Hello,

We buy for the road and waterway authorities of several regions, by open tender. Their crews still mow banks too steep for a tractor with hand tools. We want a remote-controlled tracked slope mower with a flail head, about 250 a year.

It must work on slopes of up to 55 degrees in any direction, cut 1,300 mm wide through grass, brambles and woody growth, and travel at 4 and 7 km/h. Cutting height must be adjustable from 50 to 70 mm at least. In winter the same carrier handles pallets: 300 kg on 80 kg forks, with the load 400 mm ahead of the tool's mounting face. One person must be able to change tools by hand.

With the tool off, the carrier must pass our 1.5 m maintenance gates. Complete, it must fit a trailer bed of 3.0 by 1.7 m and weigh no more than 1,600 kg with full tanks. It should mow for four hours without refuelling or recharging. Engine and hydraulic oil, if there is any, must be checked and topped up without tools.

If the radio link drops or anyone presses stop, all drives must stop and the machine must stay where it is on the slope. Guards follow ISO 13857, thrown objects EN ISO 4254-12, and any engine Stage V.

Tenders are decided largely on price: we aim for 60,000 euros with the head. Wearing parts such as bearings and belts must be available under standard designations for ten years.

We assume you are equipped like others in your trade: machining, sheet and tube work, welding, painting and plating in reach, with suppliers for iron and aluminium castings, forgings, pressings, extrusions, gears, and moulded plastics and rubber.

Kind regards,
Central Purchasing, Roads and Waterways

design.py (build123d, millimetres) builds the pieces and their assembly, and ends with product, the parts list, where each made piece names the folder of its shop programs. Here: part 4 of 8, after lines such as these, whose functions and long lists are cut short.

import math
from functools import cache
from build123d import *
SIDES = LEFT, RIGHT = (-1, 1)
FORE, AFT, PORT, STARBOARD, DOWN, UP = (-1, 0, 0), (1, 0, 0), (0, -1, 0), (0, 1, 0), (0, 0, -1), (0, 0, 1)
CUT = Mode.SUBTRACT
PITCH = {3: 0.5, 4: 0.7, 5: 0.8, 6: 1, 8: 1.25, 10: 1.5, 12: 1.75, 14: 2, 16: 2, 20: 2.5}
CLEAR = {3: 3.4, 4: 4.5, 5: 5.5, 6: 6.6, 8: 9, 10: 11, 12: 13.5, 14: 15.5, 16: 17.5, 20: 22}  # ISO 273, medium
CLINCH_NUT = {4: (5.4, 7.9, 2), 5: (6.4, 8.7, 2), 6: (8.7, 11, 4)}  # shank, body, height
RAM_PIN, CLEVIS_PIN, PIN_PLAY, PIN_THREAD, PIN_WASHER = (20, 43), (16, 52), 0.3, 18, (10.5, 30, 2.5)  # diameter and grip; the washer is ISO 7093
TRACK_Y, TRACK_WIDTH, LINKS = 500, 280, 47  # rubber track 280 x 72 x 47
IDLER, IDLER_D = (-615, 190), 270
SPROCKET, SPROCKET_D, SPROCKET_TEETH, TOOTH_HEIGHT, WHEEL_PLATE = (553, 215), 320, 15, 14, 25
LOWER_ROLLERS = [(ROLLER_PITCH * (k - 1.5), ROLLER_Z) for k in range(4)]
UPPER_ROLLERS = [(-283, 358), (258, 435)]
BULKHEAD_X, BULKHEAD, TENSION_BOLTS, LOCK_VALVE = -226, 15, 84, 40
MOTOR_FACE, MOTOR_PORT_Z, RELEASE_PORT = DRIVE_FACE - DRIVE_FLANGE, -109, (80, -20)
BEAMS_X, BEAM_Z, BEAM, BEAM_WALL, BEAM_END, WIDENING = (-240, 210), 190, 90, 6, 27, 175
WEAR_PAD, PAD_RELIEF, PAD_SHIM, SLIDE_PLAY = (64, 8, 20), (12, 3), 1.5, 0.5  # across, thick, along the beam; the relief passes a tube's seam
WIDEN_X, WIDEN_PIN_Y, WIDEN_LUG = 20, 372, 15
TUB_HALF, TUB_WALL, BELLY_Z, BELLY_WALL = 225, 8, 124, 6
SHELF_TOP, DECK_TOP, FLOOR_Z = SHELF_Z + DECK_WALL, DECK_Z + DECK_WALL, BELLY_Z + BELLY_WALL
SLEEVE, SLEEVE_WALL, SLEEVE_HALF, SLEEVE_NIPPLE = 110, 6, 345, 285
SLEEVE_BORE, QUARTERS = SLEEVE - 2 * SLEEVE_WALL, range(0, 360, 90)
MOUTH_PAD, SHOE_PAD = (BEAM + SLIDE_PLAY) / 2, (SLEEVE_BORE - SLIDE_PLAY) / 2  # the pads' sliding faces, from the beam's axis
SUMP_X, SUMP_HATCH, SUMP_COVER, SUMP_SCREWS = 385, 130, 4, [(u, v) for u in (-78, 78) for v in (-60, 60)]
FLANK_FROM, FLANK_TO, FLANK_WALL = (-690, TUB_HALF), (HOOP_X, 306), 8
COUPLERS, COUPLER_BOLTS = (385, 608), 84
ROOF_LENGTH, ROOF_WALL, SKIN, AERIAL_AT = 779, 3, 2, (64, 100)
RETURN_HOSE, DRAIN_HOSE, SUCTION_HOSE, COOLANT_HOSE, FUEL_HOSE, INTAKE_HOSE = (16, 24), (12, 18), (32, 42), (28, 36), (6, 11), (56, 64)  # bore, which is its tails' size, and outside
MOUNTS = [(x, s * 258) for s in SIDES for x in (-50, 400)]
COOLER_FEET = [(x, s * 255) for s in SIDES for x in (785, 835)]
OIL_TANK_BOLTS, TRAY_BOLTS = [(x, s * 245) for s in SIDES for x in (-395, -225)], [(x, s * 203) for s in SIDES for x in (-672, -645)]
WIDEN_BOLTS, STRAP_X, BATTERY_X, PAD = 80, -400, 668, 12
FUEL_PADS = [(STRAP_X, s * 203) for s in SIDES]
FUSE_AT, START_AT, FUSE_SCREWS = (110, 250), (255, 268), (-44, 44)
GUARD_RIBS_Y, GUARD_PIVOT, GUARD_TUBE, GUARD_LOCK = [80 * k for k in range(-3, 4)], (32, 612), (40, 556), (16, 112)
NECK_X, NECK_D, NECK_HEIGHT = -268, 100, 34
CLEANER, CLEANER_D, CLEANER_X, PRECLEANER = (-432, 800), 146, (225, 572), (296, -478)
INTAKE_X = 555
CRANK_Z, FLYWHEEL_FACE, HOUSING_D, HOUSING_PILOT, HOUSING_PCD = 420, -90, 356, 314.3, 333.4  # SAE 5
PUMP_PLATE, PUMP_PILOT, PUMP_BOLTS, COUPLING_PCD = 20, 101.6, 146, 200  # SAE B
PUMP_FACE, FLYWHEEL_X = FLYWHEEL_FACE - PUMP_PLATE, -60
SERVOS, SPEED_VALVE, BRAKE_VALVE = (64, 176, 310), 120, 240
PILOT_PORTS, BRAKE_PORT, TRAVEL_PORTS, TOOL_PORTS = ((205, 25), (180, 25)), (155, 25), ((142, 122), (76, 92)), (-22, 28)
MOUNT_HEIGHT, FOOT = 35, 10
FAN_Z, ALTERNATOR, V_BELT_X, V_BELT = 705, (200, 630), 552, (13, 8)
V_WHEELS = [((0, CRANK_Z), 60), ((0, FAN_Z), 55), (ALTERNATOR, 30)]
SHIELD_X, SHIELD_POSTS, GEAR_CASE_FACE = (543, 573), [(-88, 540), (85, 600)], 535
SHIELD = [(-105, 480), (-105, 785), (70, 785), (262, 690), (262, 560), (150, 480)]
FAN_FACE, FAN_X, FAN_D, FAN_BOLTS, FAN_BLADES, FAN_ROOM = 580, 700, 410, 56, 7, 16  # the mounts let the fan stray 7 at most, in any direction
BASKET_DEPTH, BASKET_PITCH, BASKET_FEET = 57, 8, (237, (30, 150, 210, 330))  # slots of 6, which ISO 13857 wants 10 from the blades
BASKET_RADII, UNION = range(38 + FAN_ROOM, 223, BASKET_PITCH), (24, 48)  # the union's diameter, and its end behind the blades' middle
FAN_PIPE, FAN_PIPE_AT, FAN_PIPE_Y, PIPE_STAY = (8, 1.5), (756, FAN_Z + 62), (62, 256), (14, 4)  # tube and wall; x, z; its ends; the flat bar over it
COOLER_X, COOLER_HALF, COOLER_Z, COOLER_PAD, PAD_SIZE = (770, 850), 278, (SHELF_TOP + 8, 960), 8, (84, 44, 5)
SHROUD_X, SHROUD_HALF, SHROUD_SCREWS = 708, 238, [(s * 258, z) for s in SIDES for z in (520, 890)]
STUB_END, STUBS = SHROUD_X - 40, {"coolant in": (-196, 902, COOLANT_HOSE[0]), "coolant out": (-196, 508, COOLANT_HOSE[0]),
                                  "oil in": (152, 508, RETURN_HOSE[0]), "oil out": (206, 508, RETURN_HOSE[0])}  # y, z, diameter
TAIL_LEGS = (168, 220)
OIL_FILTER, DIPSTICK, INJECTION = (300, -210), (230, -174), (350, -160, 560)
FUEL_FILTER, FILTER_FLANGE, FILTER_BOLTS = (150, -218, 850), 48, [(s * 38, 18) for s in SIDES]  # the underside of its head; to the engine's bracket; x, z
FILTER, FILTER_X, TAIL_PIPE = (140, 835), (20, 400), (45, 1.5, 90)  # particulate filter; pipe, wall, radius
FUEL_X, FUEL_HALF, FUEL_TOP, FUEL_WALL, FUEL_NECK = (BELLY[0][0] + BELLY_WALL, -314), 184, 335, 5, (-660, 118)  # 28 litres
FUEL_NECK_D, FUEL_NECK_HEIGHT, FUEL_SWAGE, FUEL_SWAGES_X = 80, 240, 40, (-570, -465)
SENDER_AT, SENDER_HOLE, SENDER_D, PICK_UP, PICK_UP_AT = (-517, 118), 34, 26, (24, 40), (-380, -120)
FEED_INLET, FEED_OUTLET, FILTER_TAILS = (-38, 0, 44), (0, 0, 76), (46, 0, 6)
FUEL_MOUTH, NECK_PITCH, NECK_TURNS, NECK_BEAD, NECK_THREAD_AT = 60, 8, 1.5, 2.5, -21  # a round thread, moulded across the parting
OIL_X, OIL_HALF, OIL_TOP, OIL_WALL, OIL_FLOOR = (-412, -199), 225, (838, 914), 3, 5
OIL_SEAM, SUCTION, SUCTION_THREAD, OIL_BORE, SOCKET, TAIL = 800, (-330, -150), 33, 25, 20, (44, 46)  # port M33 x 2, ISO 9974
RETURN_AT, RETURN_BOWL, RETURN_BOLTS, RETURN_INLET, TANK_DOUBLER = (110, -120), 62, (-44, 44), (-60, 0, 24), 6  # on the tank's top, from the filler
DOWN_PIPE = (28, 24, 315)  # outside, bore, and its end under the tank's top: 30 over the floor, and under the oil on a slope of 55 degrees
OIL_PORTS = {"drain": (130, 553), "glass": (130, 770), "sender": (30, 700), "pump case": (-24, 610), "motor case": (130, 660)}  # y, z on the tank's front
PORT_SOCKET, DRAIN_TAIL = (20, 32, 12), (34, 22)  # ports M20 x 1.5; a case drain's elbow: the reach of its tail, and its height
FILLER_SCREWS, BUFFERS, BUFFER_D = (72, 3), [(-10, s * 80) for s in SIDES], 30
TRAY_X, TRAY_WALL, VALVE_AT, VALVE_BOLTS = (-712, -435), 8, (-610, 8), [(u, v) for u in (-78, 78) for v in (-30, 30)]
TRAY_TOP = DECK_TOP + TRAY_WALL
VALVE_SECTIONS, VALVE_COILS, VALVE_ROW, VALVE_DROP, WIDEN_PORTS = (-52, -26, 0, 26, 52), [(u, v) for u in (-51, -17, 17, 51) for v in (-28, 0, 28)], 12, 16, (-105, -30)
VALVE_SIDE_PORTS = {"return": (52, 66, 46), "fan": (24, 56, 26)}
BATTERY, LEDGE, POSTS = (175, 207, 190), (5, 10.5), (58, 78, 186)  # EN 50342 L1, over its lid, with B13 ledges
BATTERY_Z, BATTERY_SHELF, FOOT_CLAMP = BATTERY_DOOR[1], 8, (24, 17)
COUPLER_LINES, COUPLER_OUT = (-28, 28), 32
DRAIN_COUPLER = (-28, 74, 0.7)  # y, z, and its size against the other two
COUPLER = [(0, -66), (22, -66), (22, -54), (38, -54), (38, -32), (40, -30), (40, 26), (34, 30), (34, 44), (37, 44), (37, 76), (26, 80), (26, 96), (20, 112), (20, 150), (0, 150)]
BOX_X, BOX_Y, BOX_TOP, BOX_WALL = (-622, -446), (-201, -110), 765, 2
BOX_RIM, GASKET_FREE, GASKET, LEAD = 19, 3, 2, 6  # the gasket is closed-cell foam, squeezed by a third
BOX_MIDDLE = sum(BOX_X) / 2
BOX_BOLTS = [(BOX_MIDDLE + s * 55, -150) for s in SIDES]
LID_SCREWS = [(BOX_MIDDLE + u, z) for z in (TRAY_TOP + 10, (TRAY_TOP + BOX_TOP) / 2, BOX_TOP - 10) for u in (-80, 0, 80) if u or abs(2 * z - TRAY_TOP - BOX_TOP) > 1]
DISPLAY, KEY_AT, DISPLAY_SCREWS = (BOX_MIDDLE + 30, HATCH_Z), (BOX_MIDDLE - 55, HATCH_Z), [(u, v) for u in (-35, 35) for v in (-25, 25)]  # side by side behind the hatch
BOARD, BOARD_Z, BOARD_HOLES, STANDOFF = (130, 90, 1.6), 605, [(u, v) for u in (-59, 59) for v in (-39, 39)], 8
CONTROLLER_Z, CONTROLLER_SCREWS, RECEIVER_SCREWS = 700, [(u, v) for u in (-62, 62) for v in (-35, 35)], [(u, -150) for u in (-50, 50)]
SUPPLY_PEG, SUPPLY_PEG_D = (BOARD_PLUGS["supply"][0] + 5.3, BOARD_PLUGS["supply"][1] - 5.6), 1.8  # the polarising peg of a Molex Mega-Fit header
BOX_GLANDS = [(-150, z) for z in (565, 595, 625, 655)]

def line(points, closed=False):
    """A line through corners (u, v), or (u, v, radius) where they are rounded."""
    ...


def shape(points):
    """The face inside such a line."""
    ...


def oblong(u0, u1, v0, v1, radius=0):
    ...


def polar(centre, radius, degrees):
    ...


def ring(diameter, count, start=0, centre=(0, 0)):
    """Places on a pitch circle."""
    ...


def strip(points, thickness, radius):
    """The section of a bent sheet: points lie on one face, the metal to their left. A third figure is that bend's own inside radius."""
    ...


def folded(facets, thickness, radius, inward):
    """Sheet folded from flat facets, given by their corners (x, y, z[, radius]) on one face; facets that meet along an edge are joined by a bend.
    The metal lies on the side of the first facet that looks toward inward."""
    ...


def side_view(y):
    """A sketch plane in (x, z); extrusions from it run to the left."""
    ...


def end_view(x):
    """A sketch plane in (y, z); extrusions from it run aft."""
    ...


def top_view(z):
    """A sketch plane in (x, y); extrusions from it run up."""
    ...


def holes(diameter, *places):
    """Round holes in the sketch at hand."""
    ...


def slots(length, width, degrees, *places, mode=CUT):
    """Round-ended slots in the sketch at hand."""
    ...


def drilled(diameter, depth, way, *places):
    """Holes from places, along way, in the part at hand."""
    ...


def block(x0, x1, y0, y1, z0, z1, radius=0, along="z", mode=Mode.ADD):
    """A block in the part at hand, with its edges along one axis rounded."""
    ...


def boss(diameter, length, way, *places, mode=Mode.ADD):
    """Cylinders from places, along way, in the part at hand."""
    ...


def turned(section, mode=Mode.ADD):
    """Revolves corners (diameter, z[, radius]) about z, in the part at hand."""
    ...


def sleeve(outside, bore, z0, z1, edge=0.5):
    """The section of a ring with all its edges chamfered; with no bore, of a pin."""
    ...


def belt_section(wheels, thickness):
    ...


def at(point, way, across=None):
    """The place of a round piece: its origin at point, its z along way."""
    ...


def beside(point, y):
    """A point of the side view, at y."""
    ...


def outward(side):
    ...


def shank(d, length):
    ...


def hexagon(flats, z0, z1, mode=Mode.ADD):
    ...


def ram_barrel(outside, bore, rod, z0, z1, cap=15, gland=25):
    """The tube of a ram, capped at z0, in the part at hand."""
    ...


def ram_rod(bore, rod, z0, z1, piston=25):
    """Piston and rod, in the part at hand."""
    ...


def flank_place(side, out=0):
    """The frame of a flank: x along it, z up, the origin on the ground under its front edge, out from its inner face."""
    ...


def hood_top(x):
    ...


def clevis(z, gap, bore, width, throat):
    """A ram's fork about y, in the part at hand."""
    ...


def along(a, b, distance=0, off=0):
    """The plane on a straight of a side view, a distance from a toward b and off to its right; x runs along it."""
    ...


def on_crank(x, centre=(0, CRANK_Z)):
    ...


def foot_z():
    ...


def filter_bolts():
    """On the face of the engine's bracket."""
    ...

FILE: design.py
@cache
def make_engine():
    """Bought complete, with starter, alternator, injection, controller and particulate filter."""
    with BuildPart() as engine:
        boss(HOUSING_D, 100, AFT, on_crank(FLYWHEEL_FACE))  # flywheel housing
        block(10, 500, -125, 125, 340, 690, 20, "x")  # crankcase
        block(50, 470, -150, 150, 262, 345, 25)  # slope sump
        extrude(top_view(252) * shape(ring(25, 6, 0, (SUMP_X, 0))), 10)  # drain plug
        block(40, 480, -105, 105, 690, 775, 12)  # cylinder head
        block(60, 460, -85, 45, 770, 850, 28, "x")  # rocker cover
        boss(46, 18, UP, (400, -20, 850))
        block(500, GEAR_CASE_FACE, -175, 130, 345, 640, 60, "x")  # gear case
        boss(96, 62, AFT, on_crank(480, (0, FAN_Z)))  # coolant pump
        boss(COOLANT_HOSE[0], 84, UP, (470, -62, 770))  # thermostat
        boss(COOLANT_HOSE[0], 60, PORT, (520, -30, 678))
        block(80, 440, -160, -105, 715, 770, 18, "x")  # intake manifold
        boss(54, INTAKE_X - 440, AFT, (440, -150, CLEANER[1]))
        boss(INTAKE_HOSE[0], 90, PORT, (INTAKE_X, -120, CLEANER[1]))
        block(395, 445, -180, -120, 760, 820, 16, "x")
        boss(90, 150, AFT, INJECTION)  # injection pump
        boss(22, 300, AFT, (90, -130, 672))  # rail
        block(OIL_FILTER[0] - 30, OIL_FILTER[0] + 30, OIL_FILTER[1], -120, 615, 655, 8, "y")
        boss(80, 235, UP, (*OIL_FILTER, 610))
        extrude(top_view(845) * shape(ring(31, 6, 0, OIL_FILTER)), 14)
        boss(18, 66, PORT, (DIPSTICK[0], -120, 480))  # dipstick
        boss(10, 380, UP, (*DIPSTICK, 480))
        boss(30, 8, AFT, (DIPSTICK[0] - 4, DIPSTICK[1], 872))
        x, y, z = FUEL_FILTER
        block(x - 50, x + 50, y + FILTER_FLANGE, y + FILTER_FLANGE + 14, 735, z + 36, 6, "y")  # bracket for the fuel filter
        drilled(8, 14, STARBOARD, *filter_bolts())
        block(40, 200, -165, -125, 590, 660, 6, "y")  # engine controller
        boss(86, 200, AFT, (10, 160, 515))  # starter
        boss(48, 110, AFT, (10, 178, 575))
        boss(118, 135, AFT, on_crank(405, ALTERNATOR))
        block(470, 500, 100, 170, 600, 660)
        block(80, 440, 105, 150, 710, 760, 18, "x")  # exhaust manifold
        boss(170, FILTER_X[1] - FILTER_X[0] - 12, AFT, on_crank(FILTER_X[0], FILTER))
        boss(182, 12, AFT, on_crank(110, FILTER), on_crank(280, FILTER))
        block(FILTER_X[1] - 12, FILTER_X[1], FILTER[0] - 52, FILTER[0] + 52, FILTER[1] - 32, FILTER[1] + 32, 18, "x")
        for x in (135, 260, 385):  # injectors and their lines
            boss(20, 30, UP, (x, -96, 775))
            boss(8, 110, UP, (x, -112, 672))
        for x, y in MOUNTS:
            side = math.copysign(1, y)
            block(x - 32, x + 32, side * 120, y + side * 30, foot_z(), foot_z() + FOOT, 8)
            extrude(end_view(x - 5) * shape([(side * 120, foot_z()), (y - side * 24, foot_z()), (y - side * 24, foot_z() + 16), (side * 120, foot_z() + 80)]), 10)
        drilled(HOUSING_PILOT, 85, AFT, on_crank(FLYWHEEL_FACE))
        drilled(60, 700, AFT, on_crank(FLYWHEEL_FACE))
        drilled(20, 50, FORE, on_crank(545, (0, FAN_Z)), on_crank(545, ALTERNATOR))
        drilled(40, 30, FORE, on_crank(FILTER_X[1], FILTER))
        drilled(10, 20, AFT, *[(FLYWHEEL_FACE, *p) for p in ring(HOUSING_PCD, 8, 22.5, (0, CRANK_Z))])
        drilled(8, 12, FORE, *[(FILTER_X[1], FILTER[0] + s * 39, FILTER[1]) for s in SIDES])
        drilled(8, 18, FORE, *[(GEAR_CASE_FACE, *p) for p in SHIELD_POSTS])
        drilled(CLEAR[10], FOOT, UP, *[(*p, foot_z()) for p in MOUNTS])
    return engine.part


def v_pulley(radius, shaft, start):
    """A pulley on its shaft, in the part at hand; z is the machine's x."""
    x0, x1 = V_BELT_X, V_BELT_X + V_BELT[0]
    turned([(0, start), (shaft, start), (shaft, x0 - 4), (2 * radius + 14, x0 - 4), (2 * radius + 14, x0 - 0.5), (2 * radius, x0 - 0.5), (2 * radius, x1 + 0.5),
            (2 * radius + 14, x1 + 0.5), (2 * radius + 14, x1 + 4), (0, x1 + 4)])


@cache
def make_crankshaft():
    with BuildPart() as crank:
        v_pulley(V_WHEELS[0][1], 59.9, FLYWHEEL_X)
        boss(296, 54.9, UP, (0, 0, FLYWHEEL_X))
        drilled(8, 18, UP, *[(*p, FLYWHEEL_X) for p in ring(COUPLING_PCD, 6)])
    return crank.part


@cache
def make_fan_pulley():
    with BuildPart() as wheel:
        v_pulley(V_WHEELS[1][1], 19.9, 495.1)
        boss(76, FAN_FACE - V_BELT_X - V_BELT[0], DOWN, (0, 0, FAN_FACE))
        drilled(8, 16, DOWN, *[(*p, FAN_FACE) for p in ring(FAN_BOLTS, 4)])
    return wheel.part


@cache
def make_alternator_pulley():
    with BuildPart() as wheel:
        v_pulley(V_WHEELS[2][1], 19.9, 495.1)
    return wheel.part


@cache
def make_fan_belt():
    with BuildPart() as belt:
        extrude(end_view(V_BELT_X) * belt_section(V_WHEELS, V_BELT[1]), V_BELT[0], dir=AFT)
    return belt.part


@cache
def make_belt_shield():
    """Keeps a hand that reaches in past the air cleaner off the fan belt; it lifts off over the fan's hub"""
    (front, back), corners = SHIELD_X, [Vector(*p) for p in SHIELD]
    facets = [[(back, *p) for p in SHIELD]]
    for a, b in zip(corners[:4], corners[1:]):
        a, b = a + (b - a).normalized() * 6, b - (b - a).normalized() * 6
        facets.append([(back, a.X, a.Y), (back, b.X, b.Y), (front, b.X, b.Y, 4), (front, a.X, a.Y, 4)])
    with BuildPart() as shield:
        add(folded(facets, SKIN, 2, AFT))
        with BuildSketch(end_view(back)):
            slots(400, 86, 90, (0, FAN_Z + 43 - 200), mode=Mode.ADD)
            with Locations(*SHIELD_POSTS):
                Circle(CLEAR[8] / 2)
        extrude(amount=SKIN, mode=CUT)
    return shield.part


@cache
def make_fan():
    """Oil through the union on its hub turns the blades over, to blow the cooler clean; z = 0 is its flange."""
    middle, (union, end) = FAN_X - FAN_FACE, UNION
    with BuildPart() as fan:
        turned([(0, 0), (76, 0), (76, middle - 30), (130, middle - 26), (130, middle + 26), (100, middle + 34), (union, middle + 34), (union, middle + end), (0, middle + end)])
        blade = Solid.make_loft([end_view(r) * (Pos(0, middle) * Rot(0, 0, twist) * line(oblong(-chord / 2, chord / 2, -2, 2), closed=True))
                                 for r, chord, twist in ((55, 52, 48), (FAN_D / 2 - 6, 100, 28))], ruled=True)
        add([Rot(0, 0, 360 * k / FAN_BLADES) * blade for k in range(FAN_BLADES)])
        drilled(CLEAR[8], 10, UP, *[(*p, 0) for p in ring(FAN_BOLTS, 4)])
        drilled(15, middle + 24, UP, *[(*p, 10) for p in ring(FAN_BOLTS, 4)])  # for the screws and their key
    return fan.part


def basket_feet():
    radius, angles = BASKET_FEET
    return [polar((0, 0), radius, a) for a in angles]


@cache
def make_fan_guard():
    """Half a wire basket, with a neck that covers the shaft up to the belt shield. The halves come off sideways, and a new belt is then passed over the blades.
    z = 0 lies on the shroud."""
    front, mouth, (neck, *_, rim), (foot, (angle, *_)) = -BASKET_DEPTH, SHIELD_X[1] + SKIN + 10 - SHROUD_X, BASKET_RADII, BASKET_FEET
    wires = [(radius, front + 2) for radius in BASKET_RADII] + [(rim, z) for z in range(front + 2 + BASKET_PITCH, -2, BASKET_PITCH)]
    wires += [(neck, z) for z in range(mouth, front, BASKET_PITCH)] + [(neck - 5, mouth)]  # the last one leaves no room for a finger along the shaft
    section = [(neck + 1, mouth + 3), (neck - 4, mouth + 3), (neck - 4, mouth), (neck + 5, mouth), (neck + 5, front), (rim + 5, front), (rim + 5, 0), (rim + 1, 0), (rim + 1, front + 3), (neck + 1, front + 3)]
    with BuildPart() as basket:
        add([Rot(0, 0, -89.3) * Solid.revolve(Plane.XZ * shape(oblong(radius, radius + 2, z, z + 2)), 178.6, Axis.Z) for radius, z in wires])
        spoke = Solid.extrude(side_view(2) * shape(section), (0, -4, 0))
        tab = Solid.make_box(foot + 7 - rim, 16, 2, Plane((rim + 2, -8, -2)))
        add([Rot(0, 0, s * angle) * part for s in SIDES for part in (spoke, tab)])
        add([Pos(2.5, 0) * Rot(0, 0, s * 90) * spoke for s in SIDES])  # along the split: they tie the wires' ends and leave 1 mm between the halves
        drilled(CLEAR[6], 2, DOWN, *[(*p, 0) for p in basket_feet()])
    return basket.part


@cache
def make_engine_mount():
    """Its core is caught in a steel cup, which stops it after 3 mm in every direction."""
    with BuildPart() as mount:
        turned([(0, 0), (76, 0), (76, 24, 4), (48, 24), (48, MOUNT_HEIGHT - 8), (64, MOUNT_HEIGHT - 8), (64, MOUNT_HEIGHT), (0, MOUNT_HEIGHT)])
        drilled(10, 14, UP, (0, 0, 0), (0, 0, MOUNT_HEIGHT - 14))
    return mount.part


@cache
def make_pump_plate():
    """Joins the SAE 5 housing to the SAE B pump flange; z = 0 lies on the engine."""
    with BuildPart() as plate:
        turned([(PUMP_PILOT + 0.05, -4), (HOUSING_PILOT - 2, -4), (HOUSING_PILOT - 0.1, -3), (HOUSING_PILOT - 0.1, 0), (HOUSING_D, 0), (HOUSING_D, PUMP_PLATE - 1),
                (HOUSING_D - 2, PUMP_PLATE), (PUMP_PILOT + 2.05, PUMP_PLATE), (PUMP_PILOT + 0.05, PUMP_PLATE - 1)])
        drilled(CLEAR[10], PUMP_PLATE, UP, *[(*p, 0) for p in ring(HOUSING_PCD, 8, 22.5)])
        drilled(12, PUMP_PLATE + 4, UP, *[(s * PUMP_BOLTS / 2, 0, -4) for s in SIDES])
    return plate.part


def spline(diameter, z0, z1, mode=Mode.ADD):
    """SAE B, 13 teeth, in the part at hand."""
    teeth = [polar((0, 0), diameter / 2 - 1.6 * (k % 2), 180 * k / 13) for k in range(26)]
    extrude(top_view(z0) * shape(teeth), z1 - z0, mode=mode)


@cache
def make_coupling():
    """z = 0 lies on the flywheel."""
    with BuildPart() as coupling:
        turned([(0, 0), (216, 0), (216, 10), (120, 10), (100, 22), (50, 22), (50, 36), (0, 36)])
        spline(22.3, 0, 36, CUT)
        drilled(CLEAR[8], 10, UP, *[(*p, 0) for p in ring(COUPLING_PCD, 6)])
    return coupling.part


@cache
def make_pump_stack():
    """Two travel pumps, the tool pump with their charge pump, and the service pump on one shaft; z = 0 is the flange, x runs to the right and y down."""
    with BuildPart() as pumps:
        boss(PUMP_PILOT, 9, DOWN, (0, 0, 0))
        with BuildSketch():
            SlotOverall(PUMP_BOLTS + 32, 60)
            Circle(62)
        extrude(amount=16)
        for z0, z1, half, high in ((16, 112, 56, 58), (112, 128, 46, 48), (128, 224, 56, 58), (224, 240, 46, 48), (240, 380, 58, 66), (380, 392, 40, 44), (392, 470, 44, 50)):
            block(-half, half, -high, high, z0, z1, 16)
        for z in (*SERVOS, SPEED_VALVE, BRAKE_VALVE):  # a servo valve has a solenoid for each way; the other two switch charge oil, and spring back to tank
            block(-28, 28, -88, -50, z - 24, z + 24, 4)
            boss(32, 112 if z in SERVOS else 56, AFT, (-56, -72, z))
        for s in SIDES:  # elbows for the travel hoses
            for z, drop in TRAVEL_PORTS:
                block(s * 22, s * 50, 50, drop + 14, z - 14, z + 14, 5, "y")
                boss(24, 12, (s, 0, 0), (s * 50, drop, z))
            boss(14, 10, (s, 0, 0), *[(s * 54, drop, z) for z, drop in (*PILOT_PORTS, BRAKE_PORT)])
        boss(DRAIN_HOSE[0], 14, PORT, (0, -62, 358))  # case drain
        for y in TOOL_PORTS:
            block(50, 98, y - 14, y + 14, 276, 304, 5, "x")
            boss(24, 10, UP, (84, y, 304))
        block(-150, -40, -20, 20, 414, 454, 12, "x")  # suction
        boss(SUCTION_HOSE[0], 10, DOWN, (-130, 0, 414))
        boss(20, 30, AFT, (40, 0, 450))
        drilled(24, 470, UP, (0, 0, -9))
        drilled(52, 15, UP, (0, 0, 0))  # front bearing
        drilled(CLEAR[12], 16, UP, *[(s * PUMP_BOLTS / 2, 0, 0) for s in SIDES])
    return pumps.part


@cache
def make_pump_shaft():
    with BuildPart() as shaft:
        boss(23.9, 469.9, UP, (0, 0, -9))
        boss(51.9, 14.8, UP, (0, 0, 0.1))
        spline(22.2, -44, -9)
    return shaft.part


@cache
def make_cooler():
    """Coolant and oil cores side by side; the oil goes up and down again, so both its hoses stay low, away from the exhaust."""
    (x0, x1), (z0, z1) = COOLER_X, COOLER_Z
    with BuildPart() as cooler:
        block(x0, x1, -COOLER_HALF, COOLER_HALF, z0, z1, 6)
        for y0, y1 in ((-SHROUD_HALF + 6, 40), (52, SHROUD_HALF - 6)):
            block(x0, x0 + 6, y0, y1, z0 + 45, z1 - 45, mode=CUT)
            add([Solid.make_box(x1 - x0, y1 - y0, 9, Plane((x0, y0, z))) for z in range(z0 + 50, z1 - 54, 16)], mode=CUT)
        boss(46, 20, UP, ((x0 + x1) / 2, -120, z1))
        for y, z, d in STUBS.values():  # beaded, with room for hose and clamp ahead of the shroud
            boss(d, x0 + 20 - STUB_END, AFT, (STUB_END, y, z))
            boss(d + 2, 4, AFT, (STUB_END + 2, y, z))
        drilled(10, 18, UP, *[(*p, z0) for p in COOLER_FEET])
        drilled(6, 14, AFT, *[(x0, *p) for p in SHROUD_SCREWS])
    return cooler.part


@cache
def make_cooler_pad():
    with BuildPart() as pad:
        with BuildSketch():
            RectangleRounded(*PAD_SIZE)
            holes(CLEAR[10], *[(x - sum(COOLER_X) / 2, 0) for x, _ in COOLER_FEET[:2]])
        extrude(amount=COOLER_PAD)
    return pad.part


@cache
def make_fan_shroud():
    x0, x1, half, (z0, z1) = SHROUD_X, COOLER_X[0], SHROUD_HALF, (FAN_Z - SHROUD_HALF, FAN_Z + SHROUD_HALF)
    facets = [[(x0, -half, z0), (x0, half, z0), (x0, half, z1), (x0, -half, z1)]]
    facets += [[(x0, -half + 5, z), (x0, half - 5, z), (x1 - 1, half - 5, z), (x1 - 1, -half + 5, z)] for z in (z0, z1)]
    for s in SIDES:
        facets += [[(x0, s * half, z0 + 5), (x0, s * half, z1 - 5), (x1 - SKIN, s * half, z1 - 5), (x1 - SKIN, s * half, z0 + 5)],
                   [(x1 - SKIN, s * half, z0 + 5), (x1 - SKIN, s * half, z1 - 5), (x1 - SKIN, s * 272, z1 - 5, 5), (x1 - SKIN, s * 272, z0 + 5, 5)]]
    with BuildPart() as shroud:
        add(folded(facets, SKIN, 2, AFT))
        drilled(FAN_D + 2 * FAN_ROOM, SKIN, AFT, (x0, 0, FAN_Z))
        for y, z, d in STUBS.values():
            drilled(d + 4, SKIN, AFT, (x0, y, z))
        drilled(CLEAR[6], SKIN, FORE, *[(x1, *p) for p in SHROUD_SCREWS])
        drilled(CLINCH_NUT[6][0], SKIN, AFT, *[(x0, y, FAN_Z + z) for y, z in basket_feet()])
        drilled(FAN_PIPE[0] + 0.3, SKIN, PORT, beside(FAN_PIPE_AT, half))
    return shroud.part


@cache
def make_fan_pipe():
    """Takes the reversing oil behind the blades; a hose joins each end by a cutting ring."""
    outside, wall = FAN_PIPE
    with BuildPart() as pipe:
        with BuildSketch():
            Circle(outside / 2)
            holes(outside - 2 * wall, (0, 0))
        extrude(amount=FAN_PIPE_Y[1] - FAN_PIPE_Y[0])
    return pipe.part


@cache
def make_pipe_stay():
    """Spans the shroud edge-on to the air, and holds the fan's pipe off the blades."""
    with BuildPart() as stay:
        with BuildSketch():
            Rectangle(PIPE_STAY[0], 2 * (SHROUD_HALF - SKIN))
        extrude(amount=PIPE_STAY[1])
    return stay.part


@cache
def make_tail_pipe():
    """Leaves through the right cover; z runs aft from its flange and x to the right."""
    pipe, wall, radius = TAIL_PIPE
    with BuildPart() as tube:
        with BuildSketch():
            Circle(pipe / 2)
            holes(pipe - 2 * wall, (0, 0))
        sweep(path=Plane.XZ * line([(0, 0), (0, TAIL_LEGS[0], radius), TAIL_LEGS[::-1]]))
    return tube.part


@cache
def make_pipe_flange():
    with BuildPart() as flange:
        with BuildSketch():
            RectangleRounded(104, 64, 18)
            holes(TAIL_PIPE[0] + 0.3, (0, 0))
            holes(CLEAR[8], *[(s * 39, 0) for s in SIDES])
        extrude(amount=6)
    return flange.part


# ---------------------------------------------------------------- Tanks, valves and battery


def neck_thread(bead, lead_in=0, run_out=0):
    """The neck's thread, longer by some turns at each end; z = 0 is the neck's top."""
    path = Edge.make_helix(NECK_PITCH, NECK_PITCH * (NECK_TURNS + lead_in + run_out), FUEL_NECK_D / 2 - 0.5, (0, 0, NECK_THREAD_AT - lead_in * NECK_PITCH))
    return Solid.sweep(Face(Wire.make_circle(bead, Plane(path @ 0, AFT, path % 0))), path, is_frenet=True)


def fuel_body(less=0):
    """The fuel tank's outside, or its room with less = the wall."""
    (x0, x1), z0 = FUEL_X, FLOOR_Z
    with BuildPart() as body:
        with BuildSketch(side_view(FUEL_HALF - less)):
            add(shape([(x0 + less, 212 + 0.3 * less), (-668 + 0.5 * less, z0 + less), (x1 - less, z0 + less), (x1 - less, FUEL_TOP - less), (x0 + less, FUEL_TOP - less)]))
        extrude(amount=2 * (FUEL_HALF - less))
        fillet(edges(), 16 - less)
        boss(2 * (FUEL_SWAGE + less), 2 * FUEL_HALF, STARBOARD, *[(x, -FUEL_HALF, z) for x in FUEL_SWAGES_X for z in (FUEL_TOP + FUEL_SWAGE - 6, z0 - FUEL_SWAGE + 6)], mode=CUT)
        neck, root, top = FUEL_NECK_D / 2 - less, FUEL_TOP - less, FUEL_TOP + FUEL_NECK_HEIGHT
        add(Pos(*FUEL_NECK) * Solid.revolve(Plane.XZ * shape([(0, root - 5), (neck + 12, root - 5), (neck + 12, root), (neck, root, 6 + less), (neck, top - less, 6 - less), (0, top - less)]), 360, Axis.Z))
        if not less:
            add(Pos(*FUEL_NECK, top) * neck_thread(NECK_BEAD))
    return body.part


@cache
def make_fuel_tank():
    with BuildPart() as tank:
        add(fuel_body())
        add(fuel_body(FUEL_WALL), mode=CUT)
        top = FUEL_TOP + FUEL_NECK_HEIGHT
        drilled(FUEL_MOUTH, FUEL_WALL, DOWN, (*FUEL_NECK, top))
        drilled(SENDER_HOLE, FUEL_WALL, DOWN, (*SENDER_AT, FUEL_TOP))
    return tank.part


@cache
def make_fuel_cap():
    """Stands clear above the tray; a roll-over valve shuts its vent when fuel reaches it."""
    skirt, bore = NECK_THREAD_AT - 5, FUEL_NECK_D + 0.6
    with BuildPart() as cap:
        turned([(0, 16), (24, 16, 3), (24, 8), (90, 8, 4), (90, skirt), (bore, skirt), (bore, 0), (24, 0), (24, -20), (0, -20)])
        add(neck_thread(NECK_BEAD + 0.2, 2, 0.1), mode=CUT)
        block(-5, 5, -40, 40, 8, 14, 4)
    return cap.part


@cache
def make_tank_grommet():
    with BuildPart() as grommet:
        turned([(SENDER_D, 3), (SENDER_HOLE + 10, 3), (SENDER_HOLE + 10, 0), (SENDER_HOLE, 0), (SENDER_HOLE, -FUEL_WALL), (SENDER_HOLE + 3, -FUEL_WALL),
                (SENDER_HOLE - 2, -FUEL_WALL - 5), (SENDER_D, -FUEL_WALL - 5)])
    return grommet.part


@cache
def make_fuel_sender():
    """A level probe, with tails for feed and return; the pick-up hose hangs from its short pipe. z = 0 lies on the grommet."""
    with BuildPart() as sender:
        turned([(0, 22), (14, 22), (14, 16), (42, 16, 3), (42, 0), (SENDER_D + 0.04, 0), (SENDER_D + 0.04, -16), (0, -16)])
        boss(10, 170, DOWN, (-6, 0, -16))
        boss(FUEL_HOSE[0], 50, DOWN, (7, 0, -16))
        boss(FUEL_HOSE[0], 36, AFT, *[(0, s * 8, 9) for s in SIDES])
    return sender.part


@cache
def make_pick_up():
    """A weighted strainer: on its hose it falls with the fuel to whichever corner of the tank is lowest."""
    with BuildPart() as weight:
        turned(sleeve(PICK_UP[0], 0, 0, PICK_UP[1], 4))
    return weight.part


@cache
def make_feed_pump():
    """Draws from the tank at its front tail, and pushes through the filter from the one on top."""
    with BuildPart() as pump:
        block(-52, 52, -13, 13, 0, 4, 6)
        turned([(0, 0), (46, 0), (46, 58, 5), (FUEL_HOSE[0], 58), (FUEL_HOSE[0], FEED_OUTLET[2]), (0, FEED_OUTLET[2])])
        boss(FUEL_HOSE[0], 20, AFT, FEED_INLET)
        block(18, 34, -8, 8, 30, 46, 2, "x")  # socket
        drilled(CLEAR[5], 4, UP, *[(u, 0, 0) for u in FUSE_SCREWS])
    return pump.part


@cache
def make_fuel_filter():
    """A head with a hand primer, a spin-on element, and a water bowl with its drain; y runs toward the engine."""
    with BuildPart() as unit:
        turned([(0, -196), (16, -196), (16, -184), (62, -184, 12), (62, -132), (80, -132, 6), (80, 0), (52, 0), (52, 32, 4), (16, 32), (16, 44), (36, 44), (36, 54, 4), (0, 54)])
        block(-20, 20, 0, FILTER_FLANGE, 4, 30)
        block(-48, 48, FILTER_FLANGE - 8, FILTER_FLANGE, 4, 32, 6, "y")
        boss(FUEL_HOSE[0], 2 * FILTER_TAILS[0], AFT, (-FILTER_TAILS[0], *FILTER_TAILS[1:]))
        drilled(CLEAR[8], 8, PORT, *[(u, FILTER_FLANGE, v) for u, v in FILTER_BOLTS])
    return unit.part

@cache
def make_fuel_strap():
    """Bolted to the pads on the belly."""
    half, foot, low = FUEL_HALF + 0.5, FUEL_PADS[1][1], FLOOR_Z + PAD
    with BuildPart() as strap:
        with BuildSketch(end_view(-15)):
            add(strip([(-foot - 12, low), (-half, low), (-half, FUEL_TOP, 16), (half, FUEL_TOP, 16), (half, low), (foot + 12, low)], 2, 2))
        extrude(amount=30)
        drilled(CLEAR[8], 2, UP, (0, -foot, low), (0, foot, low))
    return strap.part


@cache
def make_battery():
    """Its posts are sunk in the lid's corners, toward the door."""
    (depth, length, height), (x, y, top) = BATTERY, POSTS
    with BuildPart() as battery:
        block(LEDGE[0] - depth / 2, depth / 2 - LEDGE[0], -length / 2, length / 2, 0, height, 6)
        block(-depth / 2, depth / 2, 6 - length / 2, length / 2 - 6, 0, LEDGE[1])
        for s in SIDES:
            block(x - 24, depth / 2, s * (y - 24), s * length / 2, height - 22, height, mode=CUT)
            boss(18, top - height + 22, UP, (x, s * y, height - 22))
    return battery.part


@cache
def make_battery_clamp():
    """Grips a B13 ledge, whose edge lies on x = 0."""
    length, height = FOOT_CLAMP
    with BuildPart() as clamp:
        extrude(side_view(30) * shape([(0, 0), (length, 0), (length, height, 2), (0.5 - LEDGE[0], height, 2), (0.5 - LEDGE[0], LEDGE[1]), (0, LEDGE[1])]), 60)
        drilled(CLEAR[8], height, UP, (length / 2, 0, 0))
    return clamp.part


@cache
def make_oil_tank_floor():
    with BuildPart() as floor:
        with BuildSketch(top_view(DECK_TOP)):
            add(shape(oblong(OIL_X[0] - 8, OIL_X[1] + 8, -260, 260, 8)))
            holes(CLEAR[8], *OIL_TANK_BOLTS)
            holes(OIL_BORE + 5, SUCTION)
        extrude(amount=OIL_FLOOR)
    return floor.part


def oil_tank_section():
    floor = DECK_TOP + OIL_FLOOR
    return [(OIL_X[1], floor), (OIL_X[1], OIL_TOP[1]), (OIL_X[0], OIL_TOP[0]), (OIL_X[0], floor)]


def oil_filler():
    """On the tank's top, under the hood's neck."""
    top = along(*oil_tank_section()[1:3])
    return top.shift_origin(top.intersect(Axis(hood_top(NECK_X).origin, hood_top(NECK_X).z_dir)))


def tank_top_holes(screw, bolt):
    holes(44, (0, 0))
    holes(screw, *ring(*FILLER_SCREWS))
    holes(RETURN_BOWL + 2, RETURN_AT)
    holes(bolt, *[(RETURN_AT[0], RETURN_AT[1] + v) for v in RETURN_BOLTS])


@cache
def make_tank_doubler():
    """Welded under the tank's top; it gives filler and filter their threads."""
    with BuildPart() as plate:
        with BuildSketch(top_view(-OIL_WALL - TANK_DOUBLER)):
            u, v = RETURN_AT
            add(shape([(-32, 46, 8), (48, 46, 8), (u + 44, v + 58, 8), (u + 44, v - 58, 8), (u - 44, v - 58, 8), (u - 44, v + 20, 8), (-32, -46, 8)]))
            tank_top_holes(5, 6)
        extrude(amount=TANK_DOUBLER)
    return plate.part


@cache
def make_oil_tank():
    with BuildPart() as tank:
        with BuildSketch(side_view(OIL_HALF)):
            add(strip([*oil_tank_section()[:3], (OIL_X[0], OIL_SEAM)], OIL_WALL, 4))
        extrude(amount=2 * OIL_HALF)
        with BuildSketch() as land:
            Circle(240)
            tank_top_holes(CLEAR[5], CLEAR[6])
        extrude([oil_filler() * Face(rim) for rim in land.face().inner_wires()], OIL_WALL, dir=-oil_filler().z_dir, mode=CUT)
    return tank.part


@cache
def make_oil_tank_front():
    with BuildPart() as front:
        with BuildSketch(end_view(OIL_X[0])):
            add(shape(oblong(-OIL_HALF, OIL_HALF, DECK_TOP + OIL_FLOOR, OIL_SEAM)))
            holes(PORT_SOCKET[0] + 2, *OIL_PORTS.values())
        extrude(amount=OIL_WALL)
    return front.part


@cache
def make_oil_tank_end():
    with BuildPart() as end:
        with BuildSketch(side_view(OIL_WALL / 2)):
            add(shape([(*p, 7 * (0 < k < 3)) for k, p in enumerate(oil_tank_section())]))
        extrude(amount=OIL_WALL)
    return end.part


@cache
def make_oil_baffle():
    with BuildPart() as baffle:
        with BuildSketch(side_view(OIL_WALL / 2)):
            add(shape(oblong(OIL_X[0] + OIL_WALL + 4, OIL_X[1] - OIL_WALL - 4, DECK_TOP + OIL_FLOOR, 780)))
            holes(40, *[(x, 590) for x in (-360, -260)])
        extrude(amount=OIL_WALL)
    return baffle.part


@cache
def make_oil_filler():
    with BuildPart() as filler:
        turned([(0, -60), (42, -60), (42, 0), (84, 0), (84, 3), (46, 3), (46, 14), (58, 14), (58, 34), (50, 38), (0, 38)])
        drilled(CLEAR[5], 3, UP, *[(*p, 0) for p in ring(*FILLER_SCREWS)])
    return filler.part


@cache
def make_suction_elbow():
    """Screws into the socket under the tank, on a sealing ring; its hose tail runs along x."""
    with BuildPart() as elbow:
        boss(SUCTION_THREAD, 18, UP, (0, 0, 0))
        hexagon(41, -12, 0)
        turned([(0, -12), (44, -12), (44, -64), (38, -68), (0, -68)])
        boss(SUCTION_HOSE[0], TAIL[0], AFT, (0, 0, -TAIL[1]))
        drilled(OIL_BORE + 1, 18 + TAIL[1] + 15, DOWN, (0, 0, 18))
        drilled(OIL_BORE, TAIL[0], AFT, (0, 0, -TAIL[1]))
    return elbow.part


def port_fitting(head):
    """Screws into a socket on the oil tank, on a sealing ring, in the part at hand."""
    shank(PORT_SOCKET[0], PORT_SOCKET[2])
    hexagon(27, 0, 8)
    turned([(0, 8), *head])


@cache
def make_drain_valve():
    with BuildPart() as valve:
        port_fitting([(20, 8), (20, 18), (24, 18), (24, 30, 2), (0, 30)])
    return valve.part


@cache
def make_sight_glass():
    with BuildPart() as glass:
        port_fitting([(20, 8), (16, 11), (0, 12)])
    return glass.part


@cache
def make_oil_sender():
    with BuildPart() as sender:
        port_fitting([(18, 8), (18, 26), (0, 26)])
        boss(14, 60, DOWN, (0, 0, 0))
    return sender.part


@cache
def make_drain_elbow():
    """Leads a case drain straight into the tank, under the oil; its tail runs along x."""
    reach, height = DRAIN_TAIL
    with BuildPart() as elbow:
        port_fitting([(22, 8), (22, height + 10, 3), (0, height + 10)])
        boss(DRAIN_HOSE[0], reach, AFT, (0, 0, height))
        drilled(DRAIN_HOSE[0], PORT_SOCKET[2] + height + 6, UP, (0, 0, -PORT_SOCKET[2]))
        drilled(DRAIN_HOSE[0] - 2, reach, AFT, (0, 0, height))
    return elbow.part


@cache
def make_return_filter():
    """Its element comes out at the top, with the hood open."""
    (x, _, z), (pipe, bore, end) = RETURN_INLET, DOWN_PIPE
    with BuildPart() as head:
        turned([(0, -end), (pipe, -end), (pipe, -150), (RETURN_BOWL, -150, 6), (RETURN_BOWL, 0), (70, 0), (70, 44, 6), (0, 44)])
        block(-14, 14, -54, 54, 0, 7, 10)
        hexagon(24, 44, 50)
        boss(RETURN_HOSE[0], -x, FORE, (0, 0, z))
        drilled(RETURN_HOSE[0] - 3, -x, FORE, (0, 0, z))
        drilled(bore, end + z + 10, UP, (0, 0, -end))
        drilled(CLEAR[6], 7, UP, *[(0, v, 0) for v in RETURN_BOLTS])
    return head.part


def buffer_foot():
    """Height of a hood buffer's underside over the tank: screwed out until the shut hood presses it."""
    return (hood_top(NECK_X).origin - oil_filler().origin).length - SKIN - BUFFER_D + 0.5


@cache
def make_hood_buffer():
    with BuildPart() as buffer:
        turned([(0, 0), (BUFFER_D, 0), (BUFFER_D, BUFFER_D, 4), (0, BUFFER_D)])
        shank(8, 23)
    return buffer.part


@cache
def make_tray():
    with BuildPart() as tray:
        with BuildSketch(top_view(DECK_TOP)):
            x0, x1 = TRAY_X
            add(shape([(x0, -214, 6), (x1, -214, 6), (x1, -96, 6), (-510, -96, 10), (-510, 62, 6), (-600, 62, 20), (-600, 178, 10), (-630, 214, 6), (x0, 214, 6)]))
            holes(92, FUEL_NECK)
            add(Pos(*VALVE_AT) * shape(oblong(-38, 64, -24, 24, 8)), mode=CUT)
            holes(CLEAR[8], *TRAY_BOLTS)
            holes(8, *BOX_BOLTS, *[(VALVE_AT[0] + u, VALVE_AT[1] + v) for u, v in VALVE_BOLTS])
        extrude(amount=TRAY_WALL)
    return tray.part


@cache
def make_valve_block():
    """Twelve coils: two each for the lift, each side's widening and the flap, and one each for float, unloading, tension and fan. Seat valves hold the lift;
    the float valve opens both sides of its rams to tank, and the head then rides on its roller."""
    with BuildPart() as valves:
        block(-90, 90, -42, 42, 0, 10, 5)
        block(-66, 66, -42, 42, 10, 78, 3)
        boss(26, 46, UP, *[(*p, 78) for p in VALVE_COILS])
        boss(16, VALVE_DROP, DOWN, *[(u, s * VALVE_ROW, 0) for u in VALVE_SECTIONS[1:] for s in SIDES])
        boss(18, 14, PORT, *[(VALVE_SECTIONS[0], -42, 38 + 11 * s) for s in SIDES])
        boss(RETURN_HOSE[0], 24, PORT, VALVE_SIDE_PORTS["return"])
        boss(12, 14, PORT, VALVE_SIDE_PORTS["fan"])
        boss(20, 30, AFT, (66, 0, 46))
        drilled(CLEAR[8], 10, UP, *[(*p, 0) for p in VALVE_BOLTS])
        drilled(16, 16, AFT, (-66, 0, 46))
    return valves.part


@cache
def make_accumulator():
    with BuildPart() as accumulator:
        turned([(0, -14), (16, -14), (16, 0), (28, 0), (28, 12), (64, 12, 16), (64, 62, 24), (0, 62)])
    return accumulator.part


@cache
def make_coupler_block():
    """Flat-face couplers for two lines, plugged; x runs aft, z off the flank."""
    with BuildPart() as couplers:
        block(-54, 54, -16, 16, 0, 12, 4)
        block(-22, 26, -30, 30, 12, 40, 4)
        block(-22, 22, -24, 24, -34, 0, 3)
        for y in COUPLER_LINES:
            add(Pos(0, y, COUPLER_OUT) * Rot(0, -90, 0) * Solid.revolve(Plane.XZ * shape([(d / 2, z) for d, z in COUPLER]), 360, Axis.Z))
            extrude(end_view(-112) * shape(ring(31, 6, 0, (y, COUPLER_OUT))), 16)
        drilled(CLEAR[8], 12, UP, *[(s * COUPLER_BOLTS / 2, 0, 0) for s in SIDES])
    return couplers.part


@cache
def make_rotor_coupler_block():
    """With a third, smaller coupler for the rotor motor's case drain, clear of the block's screws."""
    y, z, size = DRAIN_COUPLER
    with BuildPart() as couplers:
        add(make_coupler_block())
        block(-16, 20, y - 12, y + 12, 36, z, 4)
        add(Pos(0, y, z) * Rot(0, -90, 0) * Solid.revolve(Plane.XZ * shape([(size * d / 2, size * v) for d, v in COUPLER]), 360, Axis.Z))
    return couplers.part


@cache
def make_widening_barrel():
    """Flanged to the tub's side at z = 0; y runs up. Both hoses end on the load-holding valve inside the tub, from which a pipe runs to each end of the bore."""
    back, cap, nose, pipe, way = 20 - TUB_HALF, 15, 70, 33, 5
    bore = (back + cap, back + cap + 25 + WIDENING)
    ends = (bore[0] - 6, bore[1] + 12)
    with BuildPart() as barrel:
        ram_barrel(50, 40, 22, back, nose, cap=cap, gland=nose - bore[1])
        with BuildSketch():
            RectangleRounded(WIDEN_BOLTS + 26, 60, 10)
            holes(CLEAR[10], *[(s * WIDEN_BOLTS / 2, 0) for s in SIDES])
            holes(48, (0, 0))
        extrude(amount=12)
        block(-9, 9, 22, 42, WIDEN_PORTS[0] - 9, WIDEN_PORTS[1] + 9, 3)
        boss(10, ends[1] - ends[0], UP, (0, pipe, ends[0]))
        for port, end, face in zip(WIDEN_PORTS, ends, bore):
            block(-9, 9, 22, 42, end - 7, end + 7, 3)
            drilled(way, 18, AFT, (-9, pipe, port))
            drilled(way, abs(end - port) + 2, (0, 0, end - port), (0, pipe, port))
            drilled(way - 1, pipe - 12.5, PORT, (0, pipe, end))
            drilled(way, abs(face - end), (0, 0, face - end), (0, 15.5, end))
    return barrel.part


@cache
def make_widening_rod():
    with BuildPart() as rod:
        ram_rod(40, 22, 35 - TUB_HALF, WIDEN_PIN_Y - TUB_HALF - 30)
        clevis(WIDEN_PIN_Y - TUB_HALF, WIDEN_LUG + 3, *CLEVIS_PIN, 21)
    return rod.part


# ---------------------------------------------------------------- Electrics


@cache
def make_control_box():
    (y0, y1), z0, z1 = BOX_Y, TRAY_TOP, BOX_TOP
    with BuildPart() as box:
        with BuildSketch(end_view(BOX_X[0])):
            add(strip([(y0, z0), (y1, z0), (y1, z1), (y0, z1)], BOX_WALL, 2))
        extrude(amount=BOX_X[1] - BOX_X[0])
        drilled(CLEAR[8], BOX_WALL, UP, *[(*p, z0) for p in BOX_BOLTS])
        drilled(CLEAR[5], BOX_WALL, PORT, *[(BOX_MIDDLE + u, y1, CONTROLLER_Z + v) for u, v in CONTROLLER_SCREWS])
        drilled(CLEAR[5], BOX_WALL, DOWN, *[(BOX_MIDDLE + u, y, z1) for u, y in RECEIVER_SCREWS])
        drilled(4.2, BOX_WALL, PORT, *[(BOX_MIDDLE + u, y1, BOARD_Z + v) for u, v in BOARD_HOLES])
    return box.part


@cache
def make_box_end():
    with BuildPart() as end:
        with BuildSketch(end_view(0)):
            add(shape([(*p[:2], 4 * (p[0] == BOX_Y[1])) for p in oblong(*BOX_Y, TRAY_TOP, BOX_TOP)]))
            holes(16, *BOX_GLANDS)
        extrude(amount=BOX_WALL)
    return end.part


def box_outline(inset=0):
    return oblong(BOX_X[0] - BOX_WALL + inset, BOX_X[1] + BOX_WALL - inset, TRAY_TOP + inset, BOX_TOP - inset, 3)


def box_rim(y, thickness, screw):
    with BuildPart() as rim:
        with BuildSketch(side_view(y)):
            add(shape(box_outline()))
            add(shape(box_outline(BOX_RIM)), mode=CUT)
            holes(screw, *LID_SCREWS)
        extrude(amount=thickness)
    return rim.part


@cache
def make_box_frame():
    """Seam-welded round the box's mouth, as a face for the gasket."""
    return box_rim(BOX_Y[0], BOX_WALL, CLINCH_NUT[4][0])


@cache
def make_lid_gasket():
    return box_rim(BOX_Y[0] - BOX_WALL + (GASKET_FREE - GASKET) / 2, GASKET_FREE, CLEAR[4])


@cache
def make_grommet():
    """Its cone grips and seals one lead."""
    with BuildPart() as grommet:
        turned([(LEAD, -4), (LEAD + 3, -4), (17, -2), (19, 0), (16, 0), (16, BOX_WALL), (19, BOX_WALL), (17, BOX_WALL + 2), (LEAD + 3, BOX_WALL + 4), (LEAD, BOX_WALL + 4)])
    return grommet.part


@cache
def make_box_lid():
    with BuildPart() as lid:
        with BuildSketch(side_view(BOX_Y[0] - BOX_WALL - GASKET)):
            add(shape(box_outline()))
            holes(CLEAR[4], *LID_SCREWS, *[(DISPLAY[0] + u, DISPLAY[1] + v) for u, v in DISPLAY_SCREWS])
            holes(30, DISPLAY)
            holes(22.5, KEY_AT)
        extrude(amount=BOX_WALL)
    return lid.part


@cache
def make_display():
    with BuildPart() as display:
        block(-56, 56, -39, 39, 0, 24, 8)
        block(-48, 48, -21, 33, 23, 24, 2, mode=CUT)
        boss(9, 1.5, UP, *[(u, -30, 24) for u in (-36, -12, 12, 36)])
        boss(26, 16, DOWN, (0, 0, 0))
        drilled(4, 9, UP, *[(*p, 0) for p in DISPLAY_SCREWS])
    return display.part


def panel_switch(head, thread, panel):
    """The part of a switch in front of its panel, with its threaded neck, in the part at hand."""
    turned([(0, -panel - 12), (thread, -panel - 12), (thread, 0), *head])


def switch_body(size, depth, thread):
    """The contacts behind a panel, which screw onto the neck."""
    with BuildPart() as body:
        block(-size / 2, size / 2, -size / 2, size / 2, 0, depth, 4)
        drilled(thread, 14, UP, (0, 0, 0))
        boss(6, 8, UP, *[(s * size / 4, 0, depth) for s in SIDES])
    return body.part


@cache
def make_key_switch():
    with BuildPart() as switch:
        panel_switch([(30, 0), (30, 5), (22, 9), (0, 9)], 22, BOX_WALL)
        block(-10, 10, -1.5, 1.5, 9, 36, 1)
    return switch.part


@cache
def make_stop_button():
    with BuildPart() as button:
        panel_switch([(30, 0), (30, 12), (22, 12), (22, 20), (40, 20), (40, 30, 5), (0, 32)], 22, SKIN)
    return button.part


@cache
def make_isolator():
    with BuildPart() as isolator:
        panel_switch([(40, 0), (40, 10), (20, 12), (20, 24), (0, 24)], 24, BELLY_WALL)
        block(-10, 40, -5, 5, 20, 32, 4)
    return isolator.part


@cache
def make_fuse_holder():
    with BuildPart() as holder:
        block(-52, 52, -13, 13, 0, 4, 6)
        block(-34, 34, -13, 13, 4, 22, 4)
        drilled(CLEAR[5], 4, UP, *[(u, 0, 0) for u in FUSE_SCREWS])
    return holder.part


@cache
def make_start_box():
    with BuildPart() as box:
        block(-52, 52, -13, 13, 0, 4, 6)
        block(-36, 36, -22, 22, 0, 46, 4)
        drilled(CLEAR[5], 4, UP, *[(u, 0, 0) for u in FUSE_SCREWS])
    return box.part


@cache
def make_aerial():
    """A low dome that branches ride over; the roof is its ground plane."""
    with BuildPart() as aerial:
        turned([(0, 0), (44, 0), (44, 4), (34, 11, 6), (0, 11)])
        shank(12, 20)
    return aerial.part


@cache
def make_relay_board():
    with BuildPart() as board:
        with BuildSketch():
            Rectangle(*BOARD[:2])
            holes(3.2, *BOARD_HOLES)
            holes(SUPPLY_PEG_D, SUPPLY_PEG)
        extrude(amount=BOARD[2])
    return board.part


def sealed_unit(length, width, height, screws):
    """A potted electronic unit with cooling ribs and its plug at +x, tapped from below."""
    with BuildPart() as unit:
        block(-length / 2, length / 2, -width / 2, width / 2, 0, height - 4, 8)
        for v in range(-24, 25, 12):
            block(-length / 2 + 16, length / 2 - 16, v - 1.5, v + 1.5, height - 4, height)
        block(length / 2, length / 2 + 16, -22, 22, 5, height - 9, 4, "x")
        drilled(5, 10, UP, *[(*p, 0) for p in screws])
    return unit.part


@cache
def make_controller():
    return sealed_unit(156, 96, 38, CONTROLLER_SCREWS)


@cache
def make_receiver():
    return sealed_unit(124, 70, 36, [(u, 0) for u, _ in RECEIVER_SCREWS])


# ---------------------------------------------------------------- Words for the product's lists


def copies(name, count, group=0):
    """The names of count copies of a piece: the first count, or a later group of as many."""
    return [f"{name}-{group * count + k + 1}" for k in range(count)]


def one(name, index=0):
    return f"{name}-{index + 1}"


def made(material, finish, *names, **more):
    return {name: {"folder": name.lower().replace(" ", "_"), "material": material, "finish": finish, **more} for name in names}


def standard(sizes):
    return {name: {"bought": size, **({"finish": "zinc steel"} if size.startswith("ISO") else {})} for name, size in sizes.items()}


def bought(name, what, finish, material, grams, *threads, **more):
    return {name: {"bought": what, "finish": finish, "material": material, "grams": grams, **({"threads": list(threads)} if threads else {}), **more}}


def tapped(d, depth, way, *places, male=False, pitch=None):
    return [{"male": male, "d": d, "pitch": pitch or PITCH[d], "from": p, "to": tuple(Vector(p) + Vector(way) * depth)} for p in places]


def joined(how, base, *others):
    return [[other, base, how] for other in others]


def put(way, travel, *names):
    return {"put": list(names), "from": tuple(way), "travel": travel}


def put_by(path, *names):
    return {"put": list(names), "path": [tuple(move) for move in path]}


def first(*names):
    return {"put": list(names)}


def group(name, *steps):
    return {"group": name, "steps": list(steps)}


def hinge(name, on, point, axis, **more):
    return {"name": name, "type": "hinge", "on": on, "moves": name, "at": tuple(point), "axis": tuple(axis), **more}


def slide(name, on, point, axis, span, **more):
    return {"name": name, "type": "slide", "on": on, "moves": name, "at": tuple(point), "axis": tuple(axis), "range": span, **more}


def cable(d, leaves, arrives, *way, finish="black rubber"):
    """A hose or lead through points (x, y, z) of the hull, or (x, y, z, body); it leaves and arrives in the given directions."""
    spots = [Vector(*p[:3]) for p in way]
    steps = [b - a for a, b in zip(spots, spots[1:])]
    ways = [Vector(leaves or steps[0]), *(a / a.dot(a) + b / b.dot(b) for a, b in zip(steps, steps[1:])), Vector(arrives or steps[-1])]
    for end, near, given in ((0, 1, leaves), (-1, -2, arrives)):
        if given and len(way) > 3:  # the span at an end is an arc
            ways[near] = steps[end] * (2 * ways[end].dot(steps[end]) / steps[end].dot(steps[end])) - ways[end]
    return {"d": d, "finish": finish, "through": [[p[3] if len(p) > 3 else "hull", p[:3], tuple(w.normalized())] for p, w in zip(way, ways)]}


def ferrule(hose, end, length=40):
    """The crimped sleeve at a hose's first (0) or last (-1) end."""
    body, point, way = hose["through"][end]
    return cable(hose["d"] + 4, None, None, (*point, body), (*(Vector(point) + Vector(way) * (-length if end else length)), body), finish="zinc steel")


def port(place, point, *body):
    """A point of a placed piece, for a cable's way."""
    return *(place * Pos(*point)).position, *body


def on_side(side, *way):
    return [(p[0], side * p[1], *p[2:]) for p in way]


def shifted(way, dx, dy, dz):
    return [(p[0] + dx, p[1] + dy, p[2] + dz, *p[3:]) for p in way]


if __name__ == "__main__":
    GREY, BLACK, ORANGE, ZINC = "#33373b paint", "#1d1e20 paint", "#f5761a paint", "zinc steel"
    HANDS = ("left", "right")

    def ram_place(base, pin, y):
        """A ram from its base eye toward its rod's: x on its upper side."""
        way = Vector(beside(pin, 0)) - Vector(beside(base, 0))
        return at(beside(base, y), way, Vector(STARBOARD).cross(way))

    # Running gear: the left unit's copies come first
    units = [Pos(0, s * TRACK_Y, 0) for s in SIDES]
    flanks = [(s * TRACK_Y, f) for s in SIDES for f in SIDES]
    hubs = [at(beside(SPROCKET, s * TRACK_Y), outward(s), AFT) for s in SIDES]
    motors = [p * Pos(0, 0, MOTOR_FACE) for p in hubs]
    lower = [beside(c, s * TRACK_Y) for s in SIDES for c in LOWER_ROLLERS]
    upper = [beside(c, s * TRACK_Y) for s in SIDES for c in UPPER_ROLLERS]
    idlers = [beside(IDLER, s * TRACK_Y) for s in SIDES]
    tensioners = [at((BULKHEAD_X, s * TRACK_Y, IDLER[1]), FORE, STARBOARD) for s in SIDES]
    mouths, beams = ([at((x, s * y, BEAM_Z), outward(s), AFT) for s in SIDES for x in BEAMS_X] for y in (SLEEVE_HALF, BEAM_END))
    wear_pads = [p * Rot(0, 0, turn) * seat for mouth, beam in zip(mouths, beams) for turn in QUARTERS
                 for p, seat in ((mouth, Pos(0, MOUTH_PAD)), (beam, Pos(0, SHOE_PAD, -WEAR_PAD[2]) * Rot(0, 0, 180)))]

    def ends(centres, reach):
        """Places at both ends of each axle, looking outward."""
        return [at(c, outward(f)) * Pos(0, 0, reach) for c in centres for f in SIDES]

    # Hull
    def on_flank(side, along, z, out):
        """A place on a flank, looking outward, its x running aft."""
        return flank_place(side, out) * at((along, 0, z), outward(side), AFT)

    turned_over = {LEFT: Rot(180, 0, 0), RIGHT: Location()}
    flank_face = FLANK_WALL + SKIN
    hinge_ribs = [GUARD_RIBS_Y[1], GUARD_RIBS_Y[-2]]
